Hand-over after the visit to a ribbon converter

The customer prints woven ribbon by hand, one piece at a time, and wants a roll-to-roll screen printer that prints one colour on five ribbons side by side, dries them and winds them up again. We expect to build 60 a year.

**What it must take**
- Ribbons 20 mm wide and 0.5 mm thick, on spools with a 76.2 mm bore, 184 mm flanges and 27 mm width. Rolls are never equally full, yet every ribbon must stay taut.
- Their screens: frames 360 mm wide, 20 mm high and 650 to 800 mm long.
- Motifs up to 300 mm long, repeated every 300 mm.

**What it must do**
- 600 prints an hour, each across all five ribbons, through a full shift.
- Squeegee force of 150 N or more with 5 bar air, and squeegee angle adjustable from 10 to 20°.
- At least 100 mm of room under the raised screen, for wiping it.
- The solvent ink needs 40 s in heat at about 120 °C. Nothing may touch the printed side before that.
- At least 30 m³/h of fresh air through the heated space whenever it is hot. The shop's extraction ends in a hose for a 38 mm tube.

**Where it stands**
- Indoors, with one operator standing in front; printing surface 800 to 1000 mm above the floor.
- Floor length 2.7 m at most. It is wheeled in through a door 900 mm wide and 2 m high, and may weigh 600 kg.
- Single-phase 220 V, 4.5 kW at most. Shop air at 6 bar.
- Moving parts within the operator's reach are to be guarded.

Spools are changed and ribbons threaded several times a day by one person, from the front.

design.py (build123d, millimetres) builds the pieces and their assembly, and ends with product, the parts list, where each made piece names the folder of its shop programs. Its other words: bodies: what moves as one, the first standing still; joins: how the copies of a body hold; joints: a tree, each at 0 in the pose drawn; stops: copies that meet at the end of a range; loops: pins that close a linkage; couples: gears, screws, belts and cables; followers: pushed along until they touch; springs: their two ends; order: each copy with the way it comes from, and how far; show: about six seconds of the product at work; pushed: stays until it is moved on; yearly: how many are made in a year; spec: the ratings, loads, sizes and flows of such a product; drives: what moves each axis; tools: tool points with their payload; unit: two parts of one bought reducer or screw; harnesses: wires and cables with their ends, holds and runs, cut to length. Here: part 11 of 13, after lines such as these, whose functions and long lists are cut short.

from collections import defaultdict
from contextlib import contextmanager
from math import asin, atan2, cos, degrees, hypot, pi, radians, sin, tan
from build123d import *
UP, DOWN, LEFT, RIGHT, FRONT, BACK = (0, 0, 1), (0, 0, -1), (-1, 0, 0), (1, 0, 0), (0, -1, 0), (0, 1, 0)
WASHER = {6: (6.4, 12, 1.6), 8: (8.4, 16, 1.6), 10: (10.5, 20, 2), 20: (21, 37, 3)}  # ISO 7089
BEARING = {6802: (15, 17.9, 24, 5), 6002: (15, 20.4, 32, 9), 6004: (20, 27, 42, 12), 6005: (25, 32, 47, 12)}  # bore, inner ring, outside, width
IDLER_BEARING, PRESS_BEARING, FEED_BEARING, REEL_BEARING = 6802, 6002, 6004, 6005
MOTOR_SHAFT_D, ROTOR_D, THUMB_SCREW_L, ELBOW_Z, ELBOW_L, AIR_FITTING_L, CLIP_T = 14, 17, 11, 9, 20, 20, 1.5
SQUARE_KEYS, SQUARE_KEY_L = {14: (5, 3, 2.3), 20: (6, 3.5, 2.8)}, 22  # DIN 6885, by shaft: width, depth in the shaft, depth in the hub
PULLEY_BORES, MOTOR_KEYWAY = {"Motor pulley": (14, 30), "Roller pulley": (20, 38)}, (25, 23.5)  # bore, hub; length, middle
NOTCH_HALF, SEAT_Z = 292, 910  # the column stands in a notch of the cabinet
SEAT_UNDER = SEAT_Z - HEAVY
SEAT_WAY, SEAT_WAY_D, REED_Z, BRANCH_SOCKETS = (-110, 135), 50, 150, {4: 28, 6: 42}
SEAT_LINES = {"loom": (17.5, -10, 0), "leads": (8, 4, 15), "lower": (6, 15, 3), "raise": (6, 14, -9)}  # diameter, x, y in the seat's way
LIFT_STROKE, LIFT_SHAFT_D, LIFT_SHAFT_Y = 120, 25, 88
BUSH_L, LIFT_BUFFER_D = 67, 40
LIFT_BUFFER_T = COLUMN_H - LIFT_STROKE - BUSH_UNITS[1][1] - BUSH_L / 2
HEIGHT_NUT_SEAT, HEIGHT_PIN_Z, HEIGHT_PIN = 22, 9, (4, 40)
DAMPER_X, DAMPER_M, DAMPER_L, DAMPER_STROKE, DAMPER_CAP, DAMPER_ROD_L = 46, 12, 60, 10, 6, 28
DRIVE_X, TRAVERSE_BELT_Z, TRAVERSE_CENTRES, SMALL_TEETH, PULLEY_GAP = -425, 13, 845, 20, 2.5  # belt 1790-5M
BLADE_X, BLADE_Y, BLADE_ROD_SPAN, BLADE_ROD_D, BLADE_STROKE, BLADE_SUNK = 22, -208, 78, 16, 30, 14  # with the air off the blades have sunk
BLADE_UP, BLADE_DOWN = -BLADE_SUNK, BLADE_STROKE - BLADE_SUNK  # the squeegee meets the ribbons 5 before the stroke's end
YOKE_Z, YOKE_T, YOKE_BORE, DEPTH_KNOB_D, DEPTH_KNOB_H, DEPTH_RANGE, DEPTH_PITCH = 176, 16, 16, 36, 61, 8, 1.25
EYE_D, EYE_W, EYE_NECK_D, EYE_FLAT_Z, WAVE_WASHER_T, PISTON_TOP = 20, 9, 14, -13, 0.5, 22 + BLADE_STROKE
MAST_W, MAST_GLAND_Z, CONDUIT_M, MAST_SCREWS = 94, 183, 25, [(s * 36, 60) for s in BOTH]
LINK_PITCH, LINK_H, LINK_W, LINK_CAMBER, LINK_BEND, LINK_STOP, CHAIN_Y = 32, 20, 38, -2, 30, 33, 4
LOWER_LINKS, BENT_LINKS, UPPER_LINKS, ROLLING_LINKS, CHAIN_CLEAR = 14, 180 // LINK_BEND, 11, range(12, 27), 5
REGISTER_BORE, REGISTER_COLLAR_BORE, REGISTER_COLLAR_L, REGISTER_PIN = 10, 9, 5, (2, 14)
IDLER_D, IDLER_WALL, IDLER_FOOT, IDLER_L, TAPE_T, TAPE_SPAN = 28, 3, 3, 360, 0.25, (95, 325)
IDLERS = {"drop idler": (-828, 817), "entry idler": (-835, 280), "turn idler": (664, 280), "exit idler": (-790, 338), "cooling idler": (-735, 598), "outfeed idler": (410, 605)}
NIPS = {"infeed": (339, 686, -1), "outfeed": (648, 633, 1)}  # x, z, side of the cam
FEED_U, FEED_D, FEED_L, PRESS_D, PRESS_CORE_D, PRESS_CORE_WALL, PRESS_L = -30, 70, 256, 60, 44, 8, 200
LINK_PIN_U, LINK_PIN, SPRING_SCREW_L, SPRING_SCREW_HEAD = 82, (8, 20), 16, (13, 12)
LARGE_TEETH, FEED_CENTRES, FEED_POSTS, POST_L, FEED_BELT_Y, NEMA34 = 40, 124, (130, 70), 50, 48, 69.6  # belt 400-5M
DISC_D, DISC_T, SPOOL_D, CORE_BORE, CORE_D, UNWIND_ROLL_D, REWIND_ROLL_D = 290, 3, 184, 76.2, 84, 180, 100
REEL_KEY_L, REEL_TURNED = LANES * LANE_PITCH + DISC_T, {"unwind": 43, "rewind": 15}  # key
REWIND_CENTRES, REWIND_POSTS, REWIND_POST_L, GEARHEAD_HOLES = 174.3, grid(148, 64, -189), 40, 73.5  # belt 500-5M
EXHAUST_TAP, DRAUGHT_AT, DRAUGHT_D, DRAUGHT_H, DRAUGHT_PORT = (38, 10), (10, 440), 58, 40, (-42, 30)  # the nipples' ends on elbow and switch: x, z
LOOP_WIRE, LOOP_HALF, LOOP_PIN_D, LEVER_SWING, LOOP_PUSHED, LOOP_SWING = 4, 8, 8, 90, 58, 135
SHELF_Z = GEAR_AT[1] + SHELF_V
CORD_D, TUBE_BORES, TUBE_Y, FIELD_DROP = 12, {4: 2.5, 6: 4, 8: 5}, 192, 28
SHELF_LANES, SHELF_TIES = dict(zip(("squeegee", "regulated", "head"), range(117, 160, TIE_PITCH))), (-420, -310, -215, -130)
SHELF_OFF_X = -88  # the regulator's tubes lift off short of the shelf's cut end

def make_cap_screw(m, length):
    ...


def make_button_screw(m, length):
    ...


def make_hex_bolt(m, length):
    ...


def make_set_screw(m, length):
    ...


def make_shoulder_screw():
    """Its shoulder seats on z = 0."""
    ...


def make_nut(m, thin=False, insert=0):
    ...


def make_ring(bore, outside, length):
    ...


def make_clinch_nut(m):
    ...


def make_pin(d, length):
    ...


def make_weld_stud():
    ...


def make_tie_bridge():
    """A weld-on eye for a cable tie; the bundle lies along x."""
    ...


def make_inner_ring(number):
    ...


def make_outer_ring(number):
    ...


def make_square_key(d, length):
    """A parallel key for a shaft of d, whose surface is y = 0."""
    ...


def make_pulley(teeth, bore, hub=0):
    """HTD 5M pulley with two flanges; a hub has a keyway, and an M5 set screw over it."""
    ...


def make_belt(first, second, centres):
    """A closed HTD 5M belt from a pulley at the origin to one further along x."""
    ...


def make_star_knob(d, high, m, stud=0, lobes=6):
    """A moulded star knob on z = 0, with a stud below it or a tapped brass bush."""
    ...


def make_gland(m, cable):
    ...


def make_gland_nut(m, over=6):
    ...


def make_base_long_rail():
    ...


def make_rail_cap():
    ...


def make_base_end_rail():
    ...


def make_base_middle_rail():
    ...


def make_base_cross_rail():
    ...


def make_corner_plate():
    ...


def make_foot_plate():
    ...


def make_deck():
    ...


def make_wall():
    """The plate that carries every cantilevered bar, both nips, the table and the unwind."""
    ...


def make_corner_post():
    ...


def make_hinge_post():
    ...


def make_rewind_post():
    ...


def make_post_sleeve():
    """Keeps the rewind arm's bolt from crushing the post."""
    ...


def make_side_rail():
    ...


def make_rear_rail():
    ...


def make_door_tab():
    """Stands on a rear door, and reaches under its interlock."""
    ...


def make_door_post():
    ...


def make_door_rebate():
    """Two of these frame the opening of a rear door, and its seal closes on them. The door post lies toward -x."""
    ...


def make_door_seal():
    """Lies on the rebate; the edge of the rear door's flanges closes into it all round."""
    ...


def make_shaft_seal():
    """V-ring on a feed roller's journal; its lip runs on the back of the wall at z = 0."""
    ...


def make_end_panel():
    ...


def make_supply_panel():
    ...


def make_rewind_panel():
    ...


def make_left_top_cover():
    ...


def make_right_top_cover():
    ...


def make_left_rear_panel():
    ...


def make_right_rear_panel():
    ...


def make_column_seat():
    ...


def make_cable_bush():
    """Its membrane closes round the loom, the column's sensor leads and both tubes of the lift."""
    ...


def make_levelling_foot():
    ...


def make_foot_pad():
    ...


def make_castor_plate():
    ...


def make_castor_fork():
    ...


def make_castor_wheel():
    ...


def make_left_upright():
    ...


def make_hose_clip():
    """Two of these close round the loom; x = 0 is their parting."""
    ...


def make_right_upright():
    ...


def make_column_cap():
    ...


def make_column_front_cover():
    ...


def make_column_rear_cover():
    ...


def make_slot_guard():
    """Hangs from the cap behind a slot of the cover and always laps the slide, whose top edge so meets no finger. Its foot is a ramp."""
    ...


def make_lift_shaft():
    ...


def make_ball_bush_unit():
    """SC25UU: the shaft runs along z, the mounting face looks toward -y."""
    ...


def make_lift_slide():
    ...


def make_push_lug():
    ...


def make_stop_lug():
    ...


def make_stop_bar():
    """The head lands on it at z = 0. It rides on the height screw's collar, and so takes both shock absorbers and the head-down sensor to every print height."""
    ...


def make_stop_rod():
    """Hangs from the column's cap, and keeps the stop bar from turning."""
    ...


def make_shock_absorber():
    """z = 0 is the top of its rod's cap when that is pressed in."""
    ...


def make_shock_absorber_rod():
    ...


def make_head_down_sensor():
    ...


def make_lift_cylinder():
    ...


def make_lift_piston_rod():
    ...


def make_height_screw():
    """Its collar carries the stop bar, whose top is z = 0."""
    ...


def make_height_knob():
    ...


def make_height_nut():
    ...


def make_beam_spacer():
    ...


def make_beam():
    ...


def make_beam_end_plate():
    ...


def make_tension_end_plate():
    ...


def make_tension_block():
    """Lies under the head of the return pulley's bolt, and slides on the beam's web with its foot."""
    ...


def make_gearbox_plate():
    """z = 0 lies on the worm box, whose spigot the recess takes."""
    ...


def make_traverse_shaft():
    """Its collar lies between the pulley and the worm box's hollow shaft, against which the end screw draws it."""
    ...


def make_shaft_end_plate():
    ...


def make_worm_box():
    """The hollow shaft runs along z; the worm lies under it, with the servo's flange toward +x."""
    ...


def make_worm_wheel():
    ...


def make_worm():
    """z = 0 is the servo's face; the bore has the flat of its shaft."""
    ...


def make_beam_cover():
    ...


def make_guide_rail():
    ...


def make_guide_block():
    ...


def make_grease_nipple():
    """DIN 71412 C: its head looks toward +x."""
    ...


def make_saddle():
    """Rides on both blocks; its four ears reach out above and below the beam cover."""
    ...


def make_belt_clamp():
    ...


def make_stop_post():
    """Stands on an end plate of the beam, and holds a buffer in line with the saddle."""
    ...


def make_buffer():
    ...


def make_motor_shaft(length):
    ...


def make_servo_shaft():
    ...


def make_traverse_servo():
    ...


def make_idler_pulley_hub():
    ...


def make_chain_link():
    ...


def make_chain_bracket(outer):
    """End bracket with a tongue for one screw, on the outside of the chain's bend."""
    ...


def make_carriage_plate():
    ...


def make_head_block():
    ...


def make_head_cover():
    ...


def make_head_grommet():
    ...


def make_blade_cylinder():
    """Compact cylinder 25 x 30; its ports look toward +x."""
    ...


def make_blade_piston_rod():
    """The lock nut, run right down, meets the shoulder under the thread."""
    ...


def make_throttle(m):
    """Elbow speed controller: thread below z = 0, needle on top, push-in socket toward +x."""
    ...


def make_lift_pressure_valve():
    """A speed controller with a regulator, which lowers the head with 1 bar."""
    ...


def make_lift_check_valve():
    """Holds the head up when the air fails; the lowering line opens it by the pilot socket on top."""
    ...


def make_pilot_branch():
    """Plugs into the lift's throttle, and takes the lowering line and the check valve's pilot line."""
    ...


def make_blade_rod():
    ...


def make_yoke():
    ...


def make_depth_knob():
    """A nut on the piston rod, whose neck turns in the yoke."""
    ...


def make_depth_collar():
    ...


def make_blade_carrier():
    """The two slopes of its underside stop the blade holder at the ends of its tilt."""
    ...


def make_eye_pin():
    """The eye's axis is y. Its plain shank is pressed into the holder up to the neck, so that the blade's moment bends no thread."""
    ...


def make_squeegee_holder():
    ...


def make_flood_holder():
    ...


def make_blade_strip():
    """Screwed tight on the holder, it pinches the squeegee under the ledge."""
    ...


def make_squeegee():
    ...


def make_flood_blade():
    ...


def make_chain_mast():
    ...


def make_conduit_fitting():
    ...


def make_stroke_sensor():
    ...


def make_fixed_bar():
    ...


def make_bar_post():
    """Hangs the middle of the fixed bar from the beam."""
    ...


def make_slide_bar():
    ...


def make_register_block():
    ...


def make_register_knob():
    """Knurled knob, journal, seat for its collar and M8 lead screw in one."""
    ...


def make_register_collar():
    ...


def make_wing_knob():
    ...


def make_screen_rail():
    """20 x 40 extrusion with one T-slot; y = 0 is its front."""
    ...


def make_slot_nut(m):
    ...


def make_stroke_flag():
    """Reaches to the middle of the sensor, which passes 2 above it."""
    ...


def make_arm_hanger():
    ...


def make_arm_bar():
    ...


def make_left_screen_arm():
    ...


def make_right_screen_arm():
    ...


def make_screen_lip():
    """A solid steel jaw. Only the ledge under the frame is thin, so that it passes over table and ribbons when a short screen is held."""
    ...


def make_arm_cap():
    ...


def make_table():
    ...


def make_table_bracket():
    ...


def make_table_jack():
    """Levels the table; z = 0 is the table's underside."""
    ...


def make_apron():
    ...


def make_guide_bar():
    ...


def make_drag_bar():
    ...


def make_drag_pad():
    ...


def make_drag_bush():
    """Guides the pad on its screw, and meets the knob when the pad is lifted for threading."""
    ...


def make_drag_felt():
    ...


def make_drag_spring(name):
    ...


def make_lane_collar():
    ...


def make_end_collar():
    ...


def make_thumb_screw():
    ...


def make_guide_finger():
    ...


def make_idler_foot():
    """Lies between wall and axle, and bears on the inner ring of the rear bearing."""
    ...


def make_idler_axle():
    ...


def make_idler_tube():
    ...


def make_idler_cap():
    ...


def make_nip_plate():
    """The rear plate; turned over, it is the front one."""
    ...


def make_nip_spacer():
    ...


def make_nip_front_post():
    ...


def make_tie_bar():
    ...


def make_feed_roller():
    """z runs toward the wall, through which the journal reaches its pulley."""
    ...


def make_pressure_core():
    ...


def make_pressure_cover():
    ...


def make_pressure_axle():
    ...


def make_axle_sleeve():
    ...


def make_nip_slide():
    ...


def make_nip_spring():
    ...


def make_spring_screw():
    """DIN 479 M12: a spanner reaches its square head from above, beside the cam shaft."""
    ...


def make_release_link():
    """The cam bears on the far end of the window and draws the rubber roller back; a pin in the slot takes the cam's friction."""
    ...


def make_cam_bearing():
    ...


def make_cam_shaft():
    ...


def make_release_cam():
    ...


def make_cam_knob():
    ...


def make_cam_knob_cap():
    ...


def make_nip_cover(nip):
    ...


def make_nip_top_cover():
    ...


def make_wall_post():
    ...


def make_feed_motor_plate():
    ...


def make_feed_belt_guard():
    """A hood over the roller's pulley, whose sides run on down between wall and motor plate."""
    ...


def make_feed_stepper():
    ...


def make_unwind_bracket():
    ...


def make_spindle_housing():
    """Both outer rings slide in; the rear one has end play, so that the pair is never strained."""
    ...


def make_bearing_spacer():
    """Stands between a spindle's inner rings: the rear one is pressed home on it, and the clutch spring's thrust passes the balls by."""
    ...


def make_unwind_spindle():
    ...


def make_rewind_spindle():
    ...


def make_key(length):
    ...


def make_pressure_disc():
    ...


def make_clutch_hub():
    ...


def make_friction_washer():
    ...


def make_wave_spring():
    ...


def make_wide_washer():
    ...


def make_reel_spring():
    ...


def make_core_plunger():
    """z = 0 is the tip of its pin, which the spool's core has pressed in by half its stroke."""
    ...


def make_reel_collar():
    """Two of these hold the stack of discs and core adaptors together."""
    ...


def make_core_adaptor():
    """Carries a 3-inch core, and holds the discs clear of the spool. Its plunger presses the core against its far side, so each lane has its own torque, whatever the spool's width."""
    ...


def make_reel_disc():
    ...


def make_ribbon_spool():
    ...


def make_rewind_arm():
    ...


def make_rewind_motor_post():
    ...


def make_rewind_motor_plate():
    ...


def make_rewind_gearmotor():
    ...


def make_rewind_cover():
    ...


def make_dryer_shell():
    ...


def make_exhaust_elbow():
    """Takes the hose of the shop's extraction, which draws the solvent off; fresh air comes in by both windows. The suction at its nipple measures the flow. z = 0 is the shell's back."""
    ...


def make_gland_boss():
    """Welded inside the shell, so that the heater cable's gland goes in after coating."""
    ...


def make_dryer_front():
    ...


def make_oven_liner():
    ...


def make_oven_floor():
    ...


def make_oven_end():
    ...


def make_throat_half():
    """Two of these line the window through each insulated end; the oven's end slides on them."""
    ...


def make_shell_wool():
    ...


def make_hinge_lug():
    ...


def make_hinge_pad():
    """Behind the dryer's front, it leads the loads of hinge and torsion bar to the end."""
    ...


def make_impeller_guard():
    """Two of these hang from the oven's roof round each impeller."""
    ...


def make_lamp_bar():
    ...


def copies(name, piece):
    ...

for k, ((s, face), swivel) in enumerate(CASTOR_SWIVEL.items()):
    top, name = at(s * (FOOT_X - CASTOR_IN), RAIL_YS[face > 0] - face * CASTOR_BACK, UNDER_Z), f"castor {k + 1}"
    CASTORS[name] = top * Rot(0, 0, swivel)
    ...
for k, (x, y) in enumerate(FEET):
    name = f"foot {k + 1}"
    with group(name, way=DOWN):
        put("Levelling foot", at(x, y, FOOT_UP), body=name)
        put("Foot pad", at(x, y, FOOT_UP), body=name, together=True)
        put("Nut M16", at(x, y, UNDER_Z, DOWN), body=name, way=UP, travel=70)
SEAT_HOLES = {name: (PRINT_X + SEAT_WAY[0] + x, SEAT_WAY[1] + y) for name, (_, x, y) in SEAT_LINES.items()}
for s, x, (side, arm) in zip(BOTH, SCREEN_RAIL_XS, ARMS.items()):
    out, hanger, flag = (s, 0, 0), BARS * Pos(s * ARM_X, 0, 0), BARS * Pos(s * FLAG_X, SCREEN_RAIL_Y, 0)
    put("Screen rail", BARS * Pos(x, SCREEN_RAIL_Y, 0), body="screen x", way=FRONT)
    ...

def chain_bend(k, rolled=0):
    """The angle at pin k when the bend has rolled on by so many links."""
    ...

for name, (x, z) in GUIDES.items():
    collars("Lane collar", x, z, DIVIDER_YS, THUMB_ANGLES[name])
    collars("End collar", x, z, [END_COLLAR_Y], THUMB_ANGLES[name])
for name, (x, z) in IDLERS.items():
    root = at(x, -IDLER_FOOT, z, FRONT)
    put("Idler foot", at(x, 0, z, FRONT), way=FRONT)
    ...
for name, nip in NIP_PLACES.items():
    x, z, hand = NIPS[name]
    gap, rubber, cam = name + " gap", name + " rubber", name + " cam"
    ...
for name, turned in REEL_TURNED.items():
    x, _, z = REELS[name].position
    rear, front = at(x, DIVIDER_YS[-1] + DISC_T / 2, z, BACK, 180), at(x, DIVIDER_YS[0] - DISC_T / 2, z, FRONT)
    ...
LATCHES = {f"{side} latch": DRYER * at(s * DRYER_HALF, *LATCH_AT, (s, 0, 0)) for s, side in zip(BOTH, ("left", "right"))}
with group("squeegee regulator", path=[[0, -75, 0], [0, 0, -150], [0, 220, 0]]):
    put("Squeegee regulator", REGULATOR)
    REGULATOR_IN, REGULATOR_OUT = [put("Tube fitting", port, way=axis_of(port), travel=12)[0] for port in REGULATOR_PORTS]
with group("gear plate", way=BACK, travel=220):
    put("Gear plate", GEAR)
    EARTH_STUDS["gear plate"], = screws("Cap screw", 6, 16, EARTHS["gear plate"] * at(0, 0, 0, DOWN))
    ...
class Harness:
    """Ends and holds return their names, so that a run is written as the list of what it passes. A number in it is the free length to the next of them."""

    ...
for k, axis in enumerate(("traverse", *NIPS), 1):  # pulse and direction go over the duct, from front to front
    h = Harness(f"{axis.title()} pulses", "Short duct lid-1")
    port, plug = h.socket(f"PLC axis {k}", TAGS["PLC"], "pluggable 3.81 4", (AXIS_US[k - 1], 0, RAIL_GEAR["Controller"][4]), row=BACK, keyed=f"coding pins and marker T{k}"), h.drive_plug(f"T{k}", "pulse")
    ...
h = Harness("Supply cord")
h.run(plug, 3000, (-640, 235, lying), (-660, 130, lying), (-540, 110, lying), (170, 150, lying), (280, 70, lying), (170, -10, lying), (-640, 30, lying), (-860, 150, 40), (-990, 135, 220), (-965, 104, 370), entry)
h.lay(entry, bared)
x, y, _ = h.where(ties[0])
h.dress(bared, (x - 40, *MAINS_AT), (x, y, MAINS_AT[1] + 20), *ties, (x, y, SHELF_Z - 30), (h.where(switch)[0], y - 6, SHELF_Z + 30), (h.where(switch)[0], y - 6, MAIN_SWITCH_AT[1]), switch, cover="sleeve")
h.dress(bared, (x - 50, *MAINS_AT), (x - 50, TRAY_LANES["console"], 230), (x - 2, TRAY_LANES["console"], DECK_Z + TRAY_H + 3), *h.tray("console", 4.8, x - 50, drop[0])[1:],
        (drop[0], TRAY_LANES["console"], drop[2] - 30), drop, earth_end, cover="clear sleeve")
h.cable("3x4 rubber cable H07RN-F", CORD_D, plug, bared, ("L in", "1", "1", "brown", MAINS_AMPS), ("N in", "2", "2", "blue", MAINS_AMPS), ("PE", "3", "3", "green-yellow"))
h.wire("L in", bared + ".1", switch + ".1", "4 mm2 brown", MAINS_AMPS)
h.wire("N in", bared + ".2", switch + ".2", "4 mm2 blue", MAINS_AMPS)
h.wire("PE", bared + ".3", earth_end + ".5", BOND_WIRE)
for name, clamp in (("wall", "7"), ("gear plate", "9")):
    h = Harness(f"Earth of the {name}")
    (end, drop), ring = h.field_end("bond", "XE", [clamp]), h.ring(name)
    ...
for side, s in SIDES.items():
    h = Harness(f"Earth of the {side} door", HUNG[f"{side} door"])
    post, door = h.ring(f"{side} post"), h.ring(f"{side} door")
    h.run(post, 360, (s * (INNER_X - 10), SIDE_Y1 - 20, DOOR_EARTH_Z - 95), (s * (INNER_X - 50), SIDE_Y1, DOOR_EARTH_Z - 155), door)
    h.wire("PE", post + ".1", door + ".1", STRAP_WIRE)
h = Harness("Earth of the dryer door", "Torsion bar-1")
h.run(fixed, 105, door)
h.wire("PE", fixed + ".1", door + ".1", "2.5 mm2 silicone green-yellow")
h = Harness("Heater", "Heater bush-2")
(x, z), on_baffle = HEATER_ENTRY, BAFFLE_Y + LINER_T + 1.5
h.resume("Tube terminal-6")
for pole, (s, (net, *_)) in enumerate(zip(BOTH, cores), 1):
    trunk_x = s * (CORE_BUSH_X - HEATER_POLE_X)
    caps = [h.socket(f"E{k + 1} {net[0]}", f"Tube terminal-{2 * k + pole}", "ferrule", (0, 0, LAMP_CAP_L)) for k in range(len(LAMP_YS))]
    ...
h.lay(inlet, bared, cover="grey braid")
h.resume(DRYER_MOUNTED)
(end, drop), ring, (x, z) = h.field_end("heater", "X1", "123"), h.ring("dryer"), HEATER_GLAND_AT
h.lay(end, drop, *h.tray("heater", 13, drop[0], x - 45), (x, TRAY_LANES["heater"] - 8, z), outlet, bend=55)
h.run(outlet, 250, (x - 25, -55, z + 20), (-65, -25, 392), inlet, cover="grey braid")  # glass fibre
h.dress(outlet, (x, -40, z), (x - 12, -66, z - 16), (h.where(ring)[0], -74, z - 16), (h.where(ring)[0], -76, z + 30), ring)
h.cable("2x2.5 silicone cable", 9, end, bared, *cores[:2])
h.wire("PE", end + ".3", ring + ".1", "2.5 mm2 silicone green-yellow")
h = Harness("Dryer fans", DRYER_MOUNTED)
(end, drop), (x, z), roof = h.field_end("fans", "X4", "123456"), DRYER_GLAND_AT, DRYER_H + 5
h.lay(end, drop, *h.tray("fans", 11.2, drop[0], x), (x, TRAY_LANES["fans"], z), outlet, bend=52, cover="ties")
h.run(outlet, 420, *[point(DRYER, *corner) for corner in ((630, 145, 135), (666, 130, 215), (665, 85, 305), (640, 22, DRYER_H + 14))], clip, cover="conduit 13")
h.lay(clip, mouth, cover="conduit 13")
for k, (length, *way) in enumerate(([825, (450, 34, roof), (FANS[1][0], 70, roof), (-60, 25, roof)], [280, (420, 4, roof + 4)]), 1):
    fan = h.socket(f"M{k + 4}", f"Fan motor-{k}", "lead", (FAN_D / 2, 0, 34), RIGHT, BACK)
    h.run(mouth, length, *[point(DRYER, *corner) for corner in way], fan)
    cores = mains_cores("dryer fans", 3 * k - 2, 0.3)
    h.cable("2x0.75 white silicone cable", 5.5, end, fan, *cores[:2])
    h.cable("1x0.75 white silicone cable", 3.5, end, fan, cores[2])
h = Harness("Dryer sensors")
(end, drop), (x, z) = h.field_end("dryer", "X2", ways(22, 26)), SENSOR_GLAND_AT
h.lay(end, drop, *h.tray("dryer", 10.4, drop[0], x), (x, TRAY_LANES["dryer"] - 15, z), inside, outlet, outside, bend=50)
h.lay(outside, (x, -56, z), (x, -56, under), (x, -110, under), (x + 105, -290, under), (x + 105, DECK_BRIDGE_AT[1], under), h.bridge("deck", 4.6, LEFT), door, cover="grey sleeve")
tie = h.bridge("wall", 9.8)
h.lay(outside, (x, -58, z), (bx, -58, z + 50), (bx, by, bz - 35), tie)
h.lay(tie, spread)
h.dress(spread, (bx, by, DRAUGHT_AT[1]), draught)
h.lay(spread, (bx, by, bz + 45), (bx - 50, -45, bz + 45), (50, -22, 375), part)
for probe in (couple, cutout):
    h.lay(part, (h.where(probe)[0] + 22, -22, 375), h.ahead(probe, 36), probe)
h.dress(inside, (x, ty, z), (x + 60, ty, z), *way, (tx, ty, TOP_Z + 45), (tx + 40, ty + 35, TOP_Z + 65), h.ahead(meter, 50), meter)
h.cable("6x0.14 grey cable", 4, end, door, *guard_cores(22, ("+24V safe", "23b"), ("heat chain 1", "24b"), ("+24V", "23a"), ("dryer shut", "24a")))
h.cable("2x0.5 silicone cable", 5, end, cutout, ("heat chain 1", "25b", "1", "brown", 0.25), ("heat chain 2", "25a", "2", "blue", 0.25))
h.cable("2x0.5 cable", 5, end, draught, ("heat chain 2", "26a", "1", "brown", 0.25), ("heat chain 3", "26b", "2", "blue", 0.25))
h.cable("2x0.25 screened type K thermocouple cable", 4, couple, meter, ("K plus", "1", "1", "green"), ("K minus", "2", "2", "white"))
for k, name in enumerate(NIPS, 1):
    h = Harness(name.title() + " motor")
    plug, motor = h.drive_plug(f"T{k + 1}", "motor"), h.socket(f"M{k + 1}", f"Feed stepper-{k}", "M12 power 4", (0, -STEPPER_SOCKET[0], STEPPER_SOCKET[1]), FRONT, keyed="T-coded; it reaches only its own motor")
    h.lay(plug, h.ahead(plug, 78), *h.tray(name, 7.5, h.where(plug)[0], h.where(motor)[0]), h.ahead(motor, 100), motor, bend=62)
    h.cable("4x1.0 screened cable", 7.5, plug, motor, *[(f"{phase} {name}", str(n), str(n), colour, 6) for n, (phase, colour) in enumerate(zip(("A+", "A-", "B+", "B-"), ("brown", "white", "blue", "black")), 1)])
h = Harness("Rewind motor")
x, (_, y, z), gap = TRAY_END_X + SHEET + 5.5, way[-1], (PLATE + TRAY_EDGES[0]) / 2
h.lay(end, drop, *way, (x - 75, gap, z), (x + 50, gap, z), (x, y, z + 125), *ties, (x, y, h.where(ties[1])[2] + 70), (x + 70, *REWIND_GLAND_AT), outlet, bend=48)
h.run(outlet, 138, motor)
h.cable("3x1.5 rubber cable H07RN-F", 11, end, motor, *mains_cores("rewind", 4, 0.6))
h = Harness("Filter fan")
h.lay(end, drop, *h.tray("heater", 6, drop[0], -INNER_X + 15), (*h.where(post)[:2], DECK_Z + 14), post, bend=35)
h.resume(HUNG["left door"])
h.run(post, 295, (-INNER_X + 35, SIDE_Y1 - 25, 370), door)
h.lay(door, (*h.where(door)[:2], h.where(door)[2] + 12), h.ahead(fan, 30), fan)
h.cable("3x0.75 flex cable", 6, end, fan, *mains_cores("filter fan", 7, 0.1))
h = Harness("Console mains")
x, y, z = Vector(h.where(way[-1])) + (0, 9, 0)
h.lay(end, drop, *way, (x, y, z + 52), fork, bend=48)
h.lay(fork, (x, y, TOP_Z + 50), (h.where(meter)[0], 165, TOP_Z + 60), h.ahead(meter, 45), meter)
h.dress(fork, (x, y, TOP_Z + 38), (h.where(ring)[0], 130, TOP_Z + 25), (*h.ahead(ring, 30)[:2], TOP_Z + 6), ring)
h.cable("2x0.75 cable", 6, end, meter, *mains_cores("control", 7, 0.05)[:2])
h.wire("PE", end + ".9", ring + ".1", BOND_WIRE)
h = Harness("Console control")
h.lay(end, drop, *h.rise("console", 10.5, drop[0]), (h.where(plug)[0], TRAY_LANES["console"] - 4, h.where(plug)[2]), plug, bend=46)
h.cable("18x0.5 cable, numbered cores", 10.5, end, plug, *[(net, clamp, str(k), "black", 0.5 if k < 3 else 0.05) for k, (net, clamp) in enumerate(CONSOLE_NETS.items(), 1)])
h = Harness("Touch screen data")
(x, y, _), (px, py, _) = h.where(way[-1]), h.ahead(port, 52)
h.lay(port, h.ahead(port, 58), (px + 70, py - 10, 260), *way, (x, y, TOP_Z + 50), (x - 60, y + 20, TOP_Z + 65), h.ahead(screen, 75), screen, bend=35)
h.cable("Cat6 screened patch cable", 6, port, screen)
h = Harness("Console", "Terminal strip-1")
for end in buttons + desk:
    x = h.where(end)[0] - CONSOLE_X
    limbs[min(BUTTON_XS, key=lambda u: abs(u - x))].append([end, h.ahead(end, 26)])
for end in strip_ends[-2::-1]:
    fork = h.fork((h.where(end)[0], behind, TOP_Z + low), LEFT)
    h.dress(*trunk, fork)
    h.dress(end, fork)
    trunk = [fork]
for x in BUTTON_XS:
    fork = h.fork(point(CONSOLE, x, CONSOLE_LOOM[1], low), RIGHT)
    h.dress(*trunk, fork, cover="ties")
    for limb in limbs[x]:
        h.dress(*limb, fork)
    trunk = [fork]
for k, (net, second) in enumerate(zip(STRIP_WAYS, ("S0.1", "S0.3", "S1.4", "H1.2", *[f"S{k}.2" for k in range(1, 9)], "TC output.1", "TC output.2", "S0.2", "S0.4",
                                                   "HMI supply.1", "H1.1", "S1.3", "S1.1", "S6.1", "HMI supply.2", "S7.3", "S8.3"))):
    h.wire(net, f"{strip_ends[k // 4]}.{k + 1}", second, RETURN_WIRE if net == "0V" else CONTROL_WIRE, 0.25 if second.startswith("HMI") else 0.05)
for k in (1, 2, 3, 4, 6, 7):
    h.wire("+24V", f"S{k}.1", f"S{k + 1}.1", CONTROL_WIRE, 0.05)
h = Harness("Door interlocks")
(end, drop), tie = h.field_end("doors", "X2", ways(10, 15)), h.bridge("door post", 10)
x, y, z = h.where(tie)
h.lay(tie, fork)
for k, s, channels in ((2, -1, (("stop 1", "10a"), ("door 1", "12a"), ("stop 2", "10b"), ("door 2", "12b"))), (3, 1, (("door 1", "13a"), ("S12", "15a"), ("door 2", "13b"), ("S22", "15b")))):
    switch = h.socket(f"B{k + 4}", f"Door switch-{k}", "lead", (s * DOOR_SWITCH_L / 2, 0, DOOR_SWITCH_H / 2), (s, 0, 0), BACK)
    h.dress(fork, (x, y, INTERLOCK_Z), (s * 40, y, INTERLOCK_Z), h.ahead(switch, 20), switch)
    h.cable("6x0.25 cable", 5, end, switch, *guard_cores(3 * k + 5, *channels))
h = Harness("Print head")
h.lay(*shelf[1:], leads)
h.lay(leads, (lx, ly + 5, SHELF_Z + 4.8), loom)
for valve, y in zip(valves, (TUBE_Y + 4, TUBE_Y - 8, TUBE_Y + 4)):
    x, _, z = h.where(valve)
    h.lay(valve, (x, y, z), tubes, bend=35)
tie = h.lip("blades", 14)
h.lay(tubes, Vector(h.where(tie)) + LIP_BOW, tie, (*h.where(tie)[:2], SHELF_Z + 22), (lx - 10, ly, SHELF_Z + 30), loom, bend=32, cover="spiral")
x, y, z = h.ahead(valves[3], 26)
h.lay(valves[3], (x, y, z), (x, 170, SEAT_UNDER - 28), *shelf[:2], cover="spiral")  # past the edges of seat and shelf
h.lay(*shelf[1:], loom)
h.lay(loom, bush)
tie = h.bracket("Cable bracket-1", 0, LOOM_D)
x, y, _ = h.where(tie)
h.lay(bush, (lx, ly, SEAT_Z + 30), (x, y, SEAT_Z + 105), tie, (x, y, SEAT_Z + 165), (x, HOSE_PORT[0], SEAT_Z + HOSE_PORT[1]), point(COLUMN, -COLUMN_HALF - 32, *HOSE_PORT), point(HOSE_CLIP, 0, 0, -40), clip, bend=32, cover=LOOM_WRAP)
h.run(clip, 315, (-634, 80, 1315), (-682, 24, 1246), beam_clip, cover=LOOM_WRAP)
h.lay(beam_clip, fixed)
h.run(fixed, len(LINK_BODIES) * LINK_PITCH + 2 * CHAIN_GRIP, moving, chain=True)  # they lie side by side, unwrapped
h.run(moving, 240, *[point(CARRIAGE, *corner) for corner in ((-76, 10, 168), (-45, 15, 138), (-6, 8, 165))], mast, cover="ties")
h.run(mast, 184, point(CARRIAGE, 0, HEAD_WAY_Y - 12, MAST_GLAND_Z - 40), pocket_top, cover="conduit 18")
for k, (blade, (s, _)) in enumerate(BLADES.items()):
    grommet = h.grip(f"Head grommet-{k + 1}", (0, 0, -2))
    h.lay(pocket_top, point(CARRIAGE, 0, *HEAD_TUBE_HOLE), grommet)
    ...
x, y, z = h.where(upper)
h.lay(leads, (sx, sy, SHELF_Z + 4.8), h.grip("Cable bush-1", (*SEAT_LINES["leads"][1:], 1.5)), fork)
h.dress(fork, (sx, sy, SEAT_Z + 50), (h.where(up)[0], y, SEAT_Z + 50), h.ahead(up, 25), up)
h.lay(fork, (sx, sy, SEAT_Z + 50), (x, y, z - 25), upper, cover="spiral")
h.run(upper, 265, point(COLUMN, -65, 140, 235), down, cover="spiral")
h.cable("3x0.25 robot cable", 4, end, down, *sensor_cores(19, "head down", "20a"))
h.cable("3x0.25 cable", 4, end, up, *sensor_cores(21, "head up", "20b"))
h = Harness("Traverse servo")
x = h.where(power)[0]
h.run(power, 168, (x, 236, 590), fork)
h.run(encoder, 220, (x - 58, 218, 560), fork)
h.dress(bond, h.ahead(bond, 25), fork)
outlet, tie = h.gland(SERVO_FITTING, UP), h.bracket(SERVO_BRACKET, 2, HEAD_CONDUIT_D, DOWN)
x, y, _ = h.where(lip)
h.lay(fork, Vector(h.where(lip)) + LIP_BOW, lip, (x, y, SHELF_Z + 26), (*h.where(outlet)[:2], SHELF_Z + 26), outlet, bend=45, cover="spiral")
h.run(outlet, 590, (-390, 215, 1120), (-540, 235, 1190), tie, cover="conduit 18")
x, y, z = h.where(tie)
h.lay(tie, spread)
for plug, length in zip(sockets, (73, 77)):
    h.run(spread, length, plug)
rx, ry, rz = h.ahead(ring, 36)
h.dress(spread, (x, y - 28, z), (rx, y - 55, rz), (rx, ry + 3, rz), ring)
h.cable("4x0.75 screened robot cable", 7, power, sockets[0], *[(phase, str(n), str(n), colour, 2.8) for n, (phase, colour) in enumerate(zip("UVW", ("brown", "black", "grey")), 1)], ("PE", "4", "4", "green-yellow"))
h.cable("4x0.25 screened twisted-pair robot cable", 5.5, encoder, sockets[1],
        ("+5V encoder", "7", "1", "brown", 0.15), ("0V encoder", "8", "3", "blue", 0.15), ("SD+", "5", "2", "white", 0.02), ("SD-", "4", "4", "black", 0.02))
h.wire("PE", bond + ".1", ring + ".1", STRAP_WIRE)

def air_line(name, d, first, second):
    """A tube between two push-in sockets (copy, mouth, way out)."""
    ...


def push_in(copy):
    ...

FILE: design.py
h, first, second = air_line("Air supply", 8, push_in("Air fitting-1"), push_in("Air fitting-4"))
h.run(first, 65, h.grip("Grommet-1", along=DOWN), 270, (-820, 95, 455), (-750, 118, 498), second)
h, first, second = air_line("Air to the manifold", 8, push_in("Air fitting-5"), push_in("Air fitting-3"))
h.lay(first, h.ahead(first, 8), h.ahead(second, 8), second)
h, first, second = air_line("Air to the squeegee regulator", 6, push_in(VALVE_FITTINGS[5]), push_in(REGULATOR_IN))
(x, _, z), (rx, ry, rz) = h.where(first), h.ahead(second, 26)
tie = h.lip("squeegee", 7.6)
h.lay(first, (x, TUBE_Y, z), tie, bend=30, cover="spiral")
h.lay(tie, (*h.where(tie)[:2], SHELF_Z + 40), (x, SHELF_LANES["squeegee"], SHELF_Z + 40), *h.shelf("squeegee", 6, x + 90, SHELF_OFF_X), (rx, 170, SEAT_UNDER - 20), (rx, ry, rz), second, bend=30)
for k, (name, socket) in enumerate((("raise", ("Lift check valve-1", (ELBOW_L, 0, ELBOW_Z), RIGHT)), ("lower", ("Pilot branch-1", (BRANCH_SOCKETS[6], 0, 28), UP))), 1):
    h, first, second = air_line(f"Air to {name} the head", 6, push_in(VALVE_FITTINGS[k - 1]), socket)
    (x, _, z), y, hole, last = h.where(first), TUBE_Y + 12 - 12 * k, SEAT_HOLES[name], h.ahead(second, 18 + 8 * k)
    way = [(*hole, SEAT_Z + 65), (*last[:2], SEAT_Z + 65)] if name == "raise" else [(*hole, SEAT_Z + 90)]
    tie = h.lip(name, 7.6)
    h.lay(first, (x, y, z), tie, bend=35, cover="spiral")
    h.lay(tie, (*h.where(tie)[:2], SHELF_Z + 22), (*hole, SHELF_Z + 45), h.grip("Cable bush-1", (*SEAT_LINES[name][1:], 1.5)), *way, last, second, bend=35)
h, first, second = air_line("Pilot air", 4, ("Pilot branch-1", (BRANCH_SOCKETS[4], 0, 28), UP), ("Lift check valve-1", (0, 0, 40), UP))
h.lay(first, h.ahead(first, 24), h.ahead(second, 26), second)
h = Harness("Extraction pressure")
first, second = h.socket("from", "Exhaust elbow-1", "fitting", (EXHAUST_TAP[0], 0, EXHAUST_TAP[1]), RIGHT, BACK), h.socket("to", "Extraction switch-1", "fitting", (DRAUGHT_PORT[0], 0, DRAUGHT_PORT[1]), LEFT, BACK)
h.run(first, 185, second)
h.cable("white silicone hose 8x5", 8, first, second)


# ======================================================================== assembly and product
def joint(kind, name, on, where, axis, **more):
    """Each joint moves the body of its own name."""
    return {"name": name, "type": kind, "on": on, "moves": name, "at": list(where), "axis": list(axis), **more}


def hinge(*given, **more):
    return joint("hinge", *given, **more)


def slide(*given, **more):
    return joint("slide", *given, **more)


def fed(length):
    """How far each roller and reel turns while that length of ribbon is fed."""
    wheels = {"unwind": UNWIND_ROLL_D, "rewind": -REWIND_ROLL_D, **{name: FEED_D for name in NIPS}, **{name + " rubber": -PRESS_D for name in NIPS},
              **{name: IDLER_D if name in ("exit idler", "cooling idler") else -IDLER_D for name in IDLERS}}
    return {name: round(360 * length / (pi * d)) for name, d in wheels.items()}


def stroke(rolled):
    """The carriage, and the pins of its cable chain, when the chain's bend has rolled on by so many links."""
    pins = [k for k in ROLLING_LINKS if k < LOWER_LINKS or chain_bend(k) != chain_bend(k, STROKE_LINKS)]
    return {"traverse": 2 * LINK_PITCH * rolled, **{f"chain {k + 1}": chain_bend(k, rolled) - chain_bend(k) for k in pins}}


def blown(turns):
    return {"left fan": 360 * turns, "right fan": 360 * turns}


REPEAT, STROKE_LINKS, SQUEEGEE_ON_RIBBONS, DEPTH_TURN = 300, 5, BLADE_DOWN - 5, 360 * DEPTH_RANGE / DEPTH_PITCH
LEVERS_OPEN, LOOPS_OPEN = {name: LEVER_SWING for name in LATCHES}, {name + " loop": LOOP_SWING for name in LATCHES}

if __name__ == "__main__":
    assembly = Compound(children=[
        *copies("Base long rail", make_base_long_rail()),  # Base long rail
        *copies("Base end rail", make_base_end_rail()),  # Base end rail
        *copies("Base cross rail", make_base_cross_rail()),  # Base cross rail
        *copies("Base middle rail", make_base_middle_rail()),  # Base middle rail
        *copies("Rail cap", make_rail_cap()),  # Rail cap
        *copies("Corner plate", make_corner_plate()),  # Corner plate
        *copies("Foot plate", make_foot_plate()),  # Foot plate
        *copies("Deck", make_deck()),  # Deck
        *copies("Wall", make_wall()),  # Wall
        *copies("Wall post", make_wall_post()),  # Wall post
        *copies("Corner post", make_corner_post()),  # Corner post
        *copies("Hinge post", make_hinge_post()),  # Hinge post
        *copies("Rewind post", make_rewind_post()),  # Rewind post
        *copies("Post sleeve", make_post_sleeve()),  # Post sleeve
        *copies("Door post", make_door_post()),  # Door post
        *copies("Door tab", make_door_tab()),  # Door tab
        *copies("Door rebate", make_door_rebate()),  # Door rebate
        *copies("Door seal", make_door_seal()),  # Door seal
        *copies("Shaft seal", make_shaft_seal()),  # Shaft seal
        *copies("Rear rail", make_rear_rail()),  # Rear rail
        *copies("Weld stud", make_weld_stud()),  # Weld stud
        *copies("Tie bridge", make_tie_bridge()),  # Tie bridge
        *copies("Nut M6", make_nut(6)),  # Nut M6
        *copies("Nut M4", make_nut(4)),  # Nut M4
        *copies("Side rail", make_side_rail()),  # Side rail
        *copies("Supply panel", make_supply_panel()),  # Supply panel
        *copies("End panel", make_end_panel()),  # End panel
        *copies("Rewind panel", make_rewind_panel()),  # Rewind panel
        *copies("Column seat", make_column_seat()),  # Column seat
        *copies("Cable bush", make_cable_bush()),  # Cable bush
        *copies("Left rear panel", make_left_rear_panel()),  # Left rear panel
        *copies("Left top cover", make_left_top_cover()),  # Left top cover
        *copies("Right rear panel", make_right_rear_panel()),  # Right rear panel
        *copies("Right top cover", make_right_top_cover()),  # Right top cover
        *copies("Castor plate", make_castor_plate()),  # Castor plate
        *copies("Castor fork", make_castor_fork()),  # Castor fork
        *copies("Castor wheel", make_castor_wheel()),  # Castor wheel
        *copies("Hex bolt M8x12", make_hex_bolt(8, 12)),  # Hex bolt M8x12
        *copies("Levelling foot", make_levelling_foot()),  # Levelling foot
        *copies("Foot pad", make_foot_pad()),  # Foot pad
        *copies("Nut M16", make_nut(16)),  # Nut M16
        *copies("Table bracket", make_table_bracket()),  # Table bracket
        *copies("Cap screw M8x30", make_cap_screw(8, 30)),  # Cap screw M8x30
        *copies("Table jack", make_table_jack()),  # Table jack
        *copies("Table", make_table()),  # Table
        *copies("Cap screw M6x20", make_cap_screw(6, 20)),  # Cap screw M6x20
        *copies("Apron", make_apron()),  # Apron
        *copies("Button screw M6x12", make_button_screw(6, 12)),  # Button screw M6x12
        *copies("Lift cylinder", make_lift_cylinder()),  # Lift cylinder
        *copies("Lift piston rod", make_lift_piston_rod()),  # Lift piston rod
        *copies("Lift check valve", make_lift_check_valve()),  # Lift check valve
        *copies("Lift pressure valve", make_lift_pressure_valve()),  # Lift pressure valve
        *copies("Pilot branch", make_pilot_branch()),  # Pilot branch
        *copies("Lift buffer", make_ring(LIFT_SHAFT_D - 0.4, LIFT_BUFFER_D, LIFT_BUFFER_T)),  # Lift buffer
        *copies("Lift shaft", make_lift_shaft()),  # Lift shaft
        *copies("Cap screw M10x30", make_cap_screw(10, 30)),  # Cap screw M10x30
        *copies("Lift slide", make_lift_slide()),  # Lift slide
        *copies("Ball bush unit", make_ball_bush_unit()),  # Ball bush unit
        *copies("Cap screw M8x20", make_cap_screw(8, 20)),  # Cap screw M8x20
        *copies("Stop lug", make_stop_lug()),  # Stop lug
        *copies("Stop bar", make_stop_bar()),  # Stop bar
        *copies("Shock absorber", make_shock_absorber()),  # Shock absorber
        *copies("Shock absorber rod", make_shock_absorber_rod()),  # Shock absorber rod
        *copies("Head-down sensor", make_head_down_sensor()),  # Head-down sensor
        *copies("Stop bar nut", make_gland_nut(DAMPER_M, 5)),  # Stop bar nut
        *copies("Stop rod", make_stop_rod()),  # Stop rod
        *copies("Height screw", make_height_screw()),  # Height screw
        *copies("Push lug", make_push_lug()),  # Push lug
        *copies("Cap screw M8x25", make_cap_screw(8, 25)),  # Cap screw M8x25
        *copies("Left upright", make_left_upright()),  # Left upright
        *copies("Right upright", make_right_upright()),  # Right upright
        *copies("Column cap", make_column_cap()),  # Column cap
        *copies("Slot guard", make_slot_guard()),  # Slot guard
        *copies("Height nut", make_height_nut()),  # Height nut
        *copies("Height knob", make_height_knob()),  # Height knob
        *copies("Pin 4x40", make_pin(*HEIGHT_PIN)),  # Pin 4x40
        *copies("Column front cover", make_column_front_cover()),  # Column front cover
        *copies("Hose clip", make_hose_clip()),  # Hose clip
        *copies("Beam spacer", make_beam_spacer()),  # Beam spacer
        *copies("Beam", make_beam()),  # Beam
        *copies("Guide rail", make_guide_rail()),  # Guide rail
        *copies("Cap screw M5x16", make_cap_screw(5, 16)),  # Cap screw M5x16
        *copies("Guide block", make_guide_block()),  # Guide block
        *copies("Grease nipple", make_grease_nipple()),  # Grease nipple
        *copies("Worm box", make_worm_box()),  # Worm box
        *copies("Worm wheel", make_worm_wheel()),  # Worm wheel
        *copies("Worm", make_worm()),  # Worm
        *copies("Traverse servo", make_traverse_servo()),  # Traverse servo
        *copies("Traverse servo shaft", make_servo_shaft()),  # Traverse servo shaft
        *copies("Gearbox plate", make_gearbox_plate()),  # Gearbox plate
        *copies("Traverse shaft", make_traverse_shaft()),  # Traverse shaft
        *copies("Shaft end plate", make_shaft_end_plate()),  # Shaft end plate

        *copies("Motor pulley", make_pulley(SMALL_TEETH, *PULLEY_BORES["Motor pulley"])),  # Motor pulley
        *copies("Key 5x5", make_square_key(MOTOR_SHAFT_D, SQUARE_KEY_L)),  # Key 5x5
        *copies("Set screw M5x6", make_set_screw(5, 6)),  # Set screw M5x6
        *copies("Return pulley hub", make_idler_pulley_hub()),  # Return pulley hub
        *copies("Return pulley", make_pulley(SMALL_TEETH, 14.1)),  # Return pulley
        *copies("Traverse belt", make_belt(SMALL_TEETH, SMALL_TEETH, TRAVERSE_CENTRES)),  # Traverse belt
        *copies("Tension block", make_tension_block()),  # Tension block
        *copies("Lock nut M8", make_nut(8, insert=2.7)),  # Lock nut M8
        *copies("Buffer", make_buffer()),  # Buffer
        *copies("Stop post", make_stop_post()),  # Stop post
        *copies("Belt clamp", make_belt_clamp()),  # Belt clamp
        *copies("Saddle", make_saddle()),  # Saddle
        *copies("Beam end plate", make_beam_end_plate()),  # Beam end plate
        *copies("Tension end plate", make_tension_end_plate()),  # Tension end plate
        *copies("Cap screw M6x35", make_cap_screw(6, 35)),  # Cap screw M6x35
        *copies("Bar post", make_bar_post()),  # Bar post
        *copies("Button screw M5x30", make_button_screw(5, 30)),  # Button screw M5x30
        *copies("Fixed bar", make_fixed_bar()),  # Fixed bar
        *copies("Beam cover", make_beam_cover()),  # Beam cover
        *copies("Button screw M4x10", make_button_screw(4, 10)),  # Button screw M4x10
        *copies("Column rear cover", make_column_rear_cover()),  # Column rear cover
        *copies("Slide bar", make_slide_bar()),  # Slide bar
        *copies("Wing knob", make_wing_knob()),  # Wing knob
        *copies("Shoulder screw", make_shoulder_screw()),  # Shoulder screw
        *copies("Register block", make_register_block()),  # Register block
        *copies("Register knob", make_register_knob()),  # Register knob
        *copies("Register collar", make_register_collar()),  # Register collar
        *copies("Pin 2x14", make_pin(*REGISTER_PIN)),  # Pin 2x14
        *copies("Button screw M5x20", make_button_screw(5, 20)),  # Button screw M5x20
        *copies("Screen rail", make_screen_rail()),  # Screen rail
        *copies("Slot nut M5", make_slot_nut(5)),  # Slot nut M5
        *copies("Slot nut M8", make_slot_nut(8)),  # Slot nut M8
        *copies("Stroke flag", make_stroke_flag()),  # Stroke flag
        *copies("Button screw M5x25", make_button_screw(5, 25)),  # Button screw M5x25
        *copies("Arm hanger", make_arm_hanger()),  # Arm hanger
        *copies("Arm bar", make_arm_bar()),  # Arm bar
        *copies("Left screen arm", make_left_screen_arm()),  # Left screen arm
        *copies("Cap screw M4x12", make_cap_screw(4, 12)),  # Cap screw M4x12
        *copies("Arm cap", make_arm_cap()),  # Arm cap
        *copies("Arm lock knob", make_star_knob(44, 22, 8, 22)),  # Arm lock knob
        *copies("Right screen arm", make_right_screen_arm()),  # Right screen arm
        *copies("Screen lip", make_screen_lip()),  # Screen lip
        *copies("Head block", make_head_block()),  # Head block
        *copies("Rod bush", make_ring(BLADE_ROD_D, 20.03, 20)),  # Rod bush
        *copies("Carriage plate", make_carriage_plate()),  # Carriage plate
        *copies("Head cover", make_head_cover()),  # Head cover
        *copies("Head grommet", make_head_grommet()),  # Head grommet
        *copies("Button screw M5x8", make_button_screw(5, 8)),  # Button screw M5x8
        *copies("Chain mast", make_chain_mast()),  # Chain mast
        *copies("Conduit fitting", make_conduit_fitting()),  # Conduit fitting
        *copies("Conduit nut", make_gland_nut(CONDUIT_M)),  # Conduit nut
        *copies("Gland nut", make_gland_nut(20)),  # Gland nut
        *copies("Stroke sensor", make_stroke_sensor()),  # Stroke sensor
        *copies("Blade cylinder", make_blade_cylinder()),  # Blade cylinder
        *copies("Blade piston rod", make_blade_piston_rod()),  # Blade piston rod
        *copies("Cap screw M4x60", make_cap_screw(4, 60)),  # Cap screw M4x60
        *copies("Blade throttle", make_throttle(5)),  # Blade throttle
        *copies("Rod nut", make_nut(10, thin=True)),  # Rod nut
        *copies("Blade carrier", make_blade_carrier()),  # Blade carrier
        *copies("Blade rod", make_blade_rod()),  # Blade rod
        *copies("Cap screw M6x25", make_cap_screw(6, 25)),  # Cap screw M6x25
        *copies("Depth collar", make_depth_collar()),  # Depth collar
        *copies("Yoke", make_yoke()),  # Yoke
        *copies("Depth knob", make_depth_knob()),  # Depth knob
        *copies("Set screw M3x4", make_set_screw(3, 4)),  # Set screw M3x4
        *copies("Flood holder", make_flood_holder()),  # Flood holder
        *copies("Eye pin", make_eye_pin()),  # Eye pin
        *copies("Flood blade", make_flood_blade()),  # Flood blade
        *copies("Nut M5", make_nut(5)),  # Nut M5
        *copies("Tilt knob", make_star_knob(32, 20, 8, 20)),  # Tilt knob
        *copies("Wave washer M8", make_ring(*WASHER[8][:2], WAVE_WASHER_T)),  # Wave washer M8
        *copies("Squeegee holder", make_squeegee_holder()),  # Squeegee holder
        *copies("Squeegee", make_squeegee()),  # Squeegee
        *copies("Blade strip", make_blade_strip()),  # Blade strip
        *copies("Chain fixed end", make_chain_bracket(True)),  # Chain fixed end
        *copies("Chain link", make_chain_link()),  # Chain link
        *copies("Chain moving end", make_chain_bracket(False)),  # Chain moving end
        *copies("Guide bar", make_guide_bar()),  # Guide bar
        *copies("Lane collar", make_lane_collar()),  # Lane collar
        *copies("Thumb screw", make_thumb_screw()),  # Thumb screw
        *copies("End collar", make_end_collar()),  # End collar
        *copies("Guide finger", make_guide_finger()),  # Guide finger
        *copies("Idler foot", make_idler_foot()),  # Idler foot
        *copies("Idler axle", make_idler_axle()),  # Idler axle
        *copies("Idler tube", make_idler_tube()),  # Idler tube
        *copies("Idler tape", make_ring(IDLER_D, IDLER_D + 2 * TAPE_T, TAPE_SPAN[1] - TAPE_SPAN[0])),  # Idler tape
        *copies("Bearing 6802 inner", make_inner_ring(6802)),  # Bearing 6802 inner
        *copies("Bearing 6802 outer", make_outer_ring(6802)),  # Bearing 6802 outer
        *copies("Idler cap", make_idler_cap()),  # Idler cap
        *copies("Cap screw M6x16", make_cap_screw(6, 16)),  # Cap screw M6x16
        *copies("Drag bar", make_drag_bar()),  # Drag bar
        *copies("Drag pad", make_drag_pad()),  # Drag pad
        *copies("Drag bush", make_drag_bush()),  # Drag bush
        *copies("Drag felt", make_drag_felt()),  # Drag felt
        *copies("Drag lift knob", make_star_knob(44, 24, 6, 12)),  # Drag lift knob
        *copies("Front drag spring", make_drag_spring("Front drag spring")),  # Front drag spring
        *copies("Rear drag spring", make_drag_spring("Rear drag spring")),  # Rear drag spring
        *copies("Drag knob", make_star_knob(30, 18, 6, 55)),  # Drag knob
        *copies("Nip plate", make_nip_plate()),  # Nip plate
        *copies("Tie bar", make_tie_bar()),  # Tie bar
        *copies("Feed roller", make_feed_roller()),  # Feed roller
        *copies("Bearing 6004 inner", make_inner_ring(6004)),  # Bearing 6004 inner
        *copies("Bearing 6004 outer", make_outer_ring(6004)),  # Bearing 6004 outer
        *copies("Pressure core", make_pressure_core()),  # Pressure core
        *copies("Pressure cover", make_pressure_cover()),  # Pressure cover
        *copies("Pressure axle", make_pressure_axle()),  # Pressure axle
        *copies("Bearing 6002 inner", make_inner_ring(6002)),  # Bearing 6002 inner
        *copies("Bearing 6002 outer", make_outer_ring(6002)),  # Bearing 6002 outer
        *copies("Axle sleeve", make_axle_sleeve()),  # Axle sleeve
        *copies("Release link", make_release_link()),  # Release link
        *copies("Nip slide", make_nip_slide()),  # Nip slide
        *copies("Pin 8x20", make_pin(*LINK_PIN)),  # Pin 8x20
        *copies("Nip front post", make_nip_front_post()),  # Nip front post
        *copies("Cap screw M8x50", make_cap_screw(8, 50)),  # Cap screw M8x50
        *copies("Nip spacer", make_nip_spacer()),  # Nip spacer
        *copies("Cap screw M8x100", make_cap_screw(8, 100)),  # Cap screw M8x100
        *copies("Nip spring", make_nip_spring()),  # Nip spring
        *copies("Spring screw", make_spring_screw()),  # Spring screw
        *copies("Release cam", make_release_cam()),  # Release cam
        *copies("Cam bearing", make_cam_bearing()),  # Cam bearing
        *copies("Cam shaft", make_cam_shaft()),  # Cam shaft
        *copies("Cam knob", make_cam_knob()),  # Cam knob
        *copies("Cam knob cap", make_cam_knob_cap()),  # Cam knob cap
        *copies("Nip top cover", make_nip_top_cover()),  # Nip top cover
        *copies("Button screw M4x6", make_button_screw(4, 6)),  # Button screw M4x6
        *copies("Infeed nip cover", make_nip_cover("infeed")),  # Infeed nip cover
        *copies("Outfeed nip cover", make_nip_cover("outfeed")),  # Outfeed nip cover
        *copies("Roller pulley", make_pulley(LARGE_TEETH, *PULLEY_BORES["Roller pulley"])),  # Roller pulley
        *copies("Key 6x6", make_square_key(BEARING[FEED_BEARING][0], SQUARE_KEY_L)),  # Key 6x6
        *copies("Feed motor plate", make_feed_motor_plate()),  # Feed motor plate
        *copies("Feed stepper", make_feed_stepper()),  # Feed stepper
        *copies("Feed stepper shaft", make_motor_shaft(37)),  # Feed stepper shaft
        *copies("Feed belt", make_belt(LARGE_TEETH, SMALL_TEETH, FEED_CENTRES)),  # Feed belt
        *copies("Feed belt guard", make_feed_belt_guard()),  # Feed belt guard
        *copies("Unwind bracket", make_unwind_bracket()),  # Unwind bracket
        *copies("Washer M10", make_ring(*WASHER[10])),  # Washer M10
        *copies("Hex bolt M10x20", make_hex_bolt(10, 20)),  # Hex bolt M10x20
        *copies("Rewind arm", make_rewind_arm()),  # Rewind arm
        *copies("Cap screw M10x80", make_cap_screw(10, 80)),  # Cap screw M10x80
        *copies("Nut M10", make_nut(10)),  # Nut M10
        *copies("Spindle housing", make_spindle_housing()),  # Spindle housing
        *copies("Bearing spacer", make_bearing_spacer()),  # Bearing spacer
        *copies("Bearing 6005 inner", make_inner_ring(6005)),  # Bearing 6005 inner
        *copies("Bearing 6005 outer", make_outer_ring(6005)),  # Bearing 6005 outer
        *copies("Unwind spindle", make_unwind_spindle()),  # Unwind spindle
        *copies("Friction washer", make_friction_washer()),  # Friction washer
        *copies("Spindle key", make_key(14)),  # Spindle key
        *copies("Pressure disc", make_pressure_disc()),  # Pressure disc
        *copies("Reel spring", make_reel_spring()),  # Reel spring
        *copies("Wave spring", make_wave_spring()),  # Wave spring
        *copies("Wide washer", make_wide_washer()),  # Wide washer
        *copies("Washer M20", make_ring(*WASHER[20])),  # Washer M20
        *copies("Lock nut M20", make_nut(20, insert=6)),  # Lock nut M20
        *copies("Rewind spindle", make_rewind_spindle()),  # Rewind spindle
        *copies("Clutch hub", make_clutch_hub()),  # Clutch hub
        *copies("Clutch pulley", make_pulley(LARGE_TEETH, 25.1)),  # Clutch pulley
        *copies("Rewind motor plate", make_rewind_motor_plate()),  # Rewind motor plate
        *copies("Rewind gearmotor", make_rewind_gearmotor()),  # Rewind gearmotor
        *copies("Rewind gearmotor shaft", make_motor_shaft(38)),  # Rewind gearmotor shaft
        *copies("Cap screw M6x70", make_cap_screw(6, 70)),  # Cap screw M6x70
        *copies("Rewind motor post", make_rewind_motor_post()),  # Rewind motor post
        *copies("Washer M6", make_ring(*WASHER[6])),  # Washer M6
        *copies("Rewind belt", make_belt(LARGE_TEETH, SMALL_TEETH, REWIND_CENTRES)),  # Rewind belt
        *copies("Rewind cover", make_rewind_cover()),  # Rewind cover
        *copies("Reel collar", make_reel_collar()),  # Reel collar
        *copies("Set screw M8x12", make_set_screw(8, 12)),  # Set screw M8x12
        *copies("Reel key", make_key(REEL_KEY_L)),  # Reel key
        *copies("Reel disc", make_reel_disc()),  # Reel disc
        *copies("Core adaptor", make_core_adaptor()),  # Core adaptor
        *copies("Core plunger", make_core_plunger()),  # Core plunger
        *copies("Ribbon spool", make_ribbon_spool()),  # Ribbon spool
        *copies("Cable gland", make_gland(20, 12)),  # Cable gland
        *copies("Gland boss", make_gland_boss()),  # Gland boss
        *copies("Dryer shell", make_dryer_shell()),  # Dryer shell
        *copies("Clinch nut M5", make_clinch_nut(5)),  # Clinch nut M5
        *copies("Clinch nut M6", make_clinch_nut(6)),  # Clinch nut M6
        *copies("Shell wool", make_shell_wool()),  # Shell wool
        *copies("Oven liner", make_oven_liner()),  # Oven liner
        *copies("Oven floor", make_oven_floor()),  # Oven floor
        *copies("Impeller guard", make_impeller_guard()),  # Impeller guard
        *copies("Oven end", make_oven_end()),  # Oven end
        *copies("Throat half", make_throat_half()),  # Throat half
        *copies("Dryer front", make_dryer_front()),  # Dryer front
        *copies("Clinch nut M4", make_clinch_nut(4)),  # Clinch nut M4
        *copies("Lamp bar", make_lamp_bar()),  # Lamp bar
        *copies("Hinge lug", make_hinge_lug()),  # Hinge lug
        *copies("Hinge pad", make_hinge_pad()),  # Hinge pad
        *copies("Exhaust elbow", make_exhaust_elbow()),  # Exhaust elbow
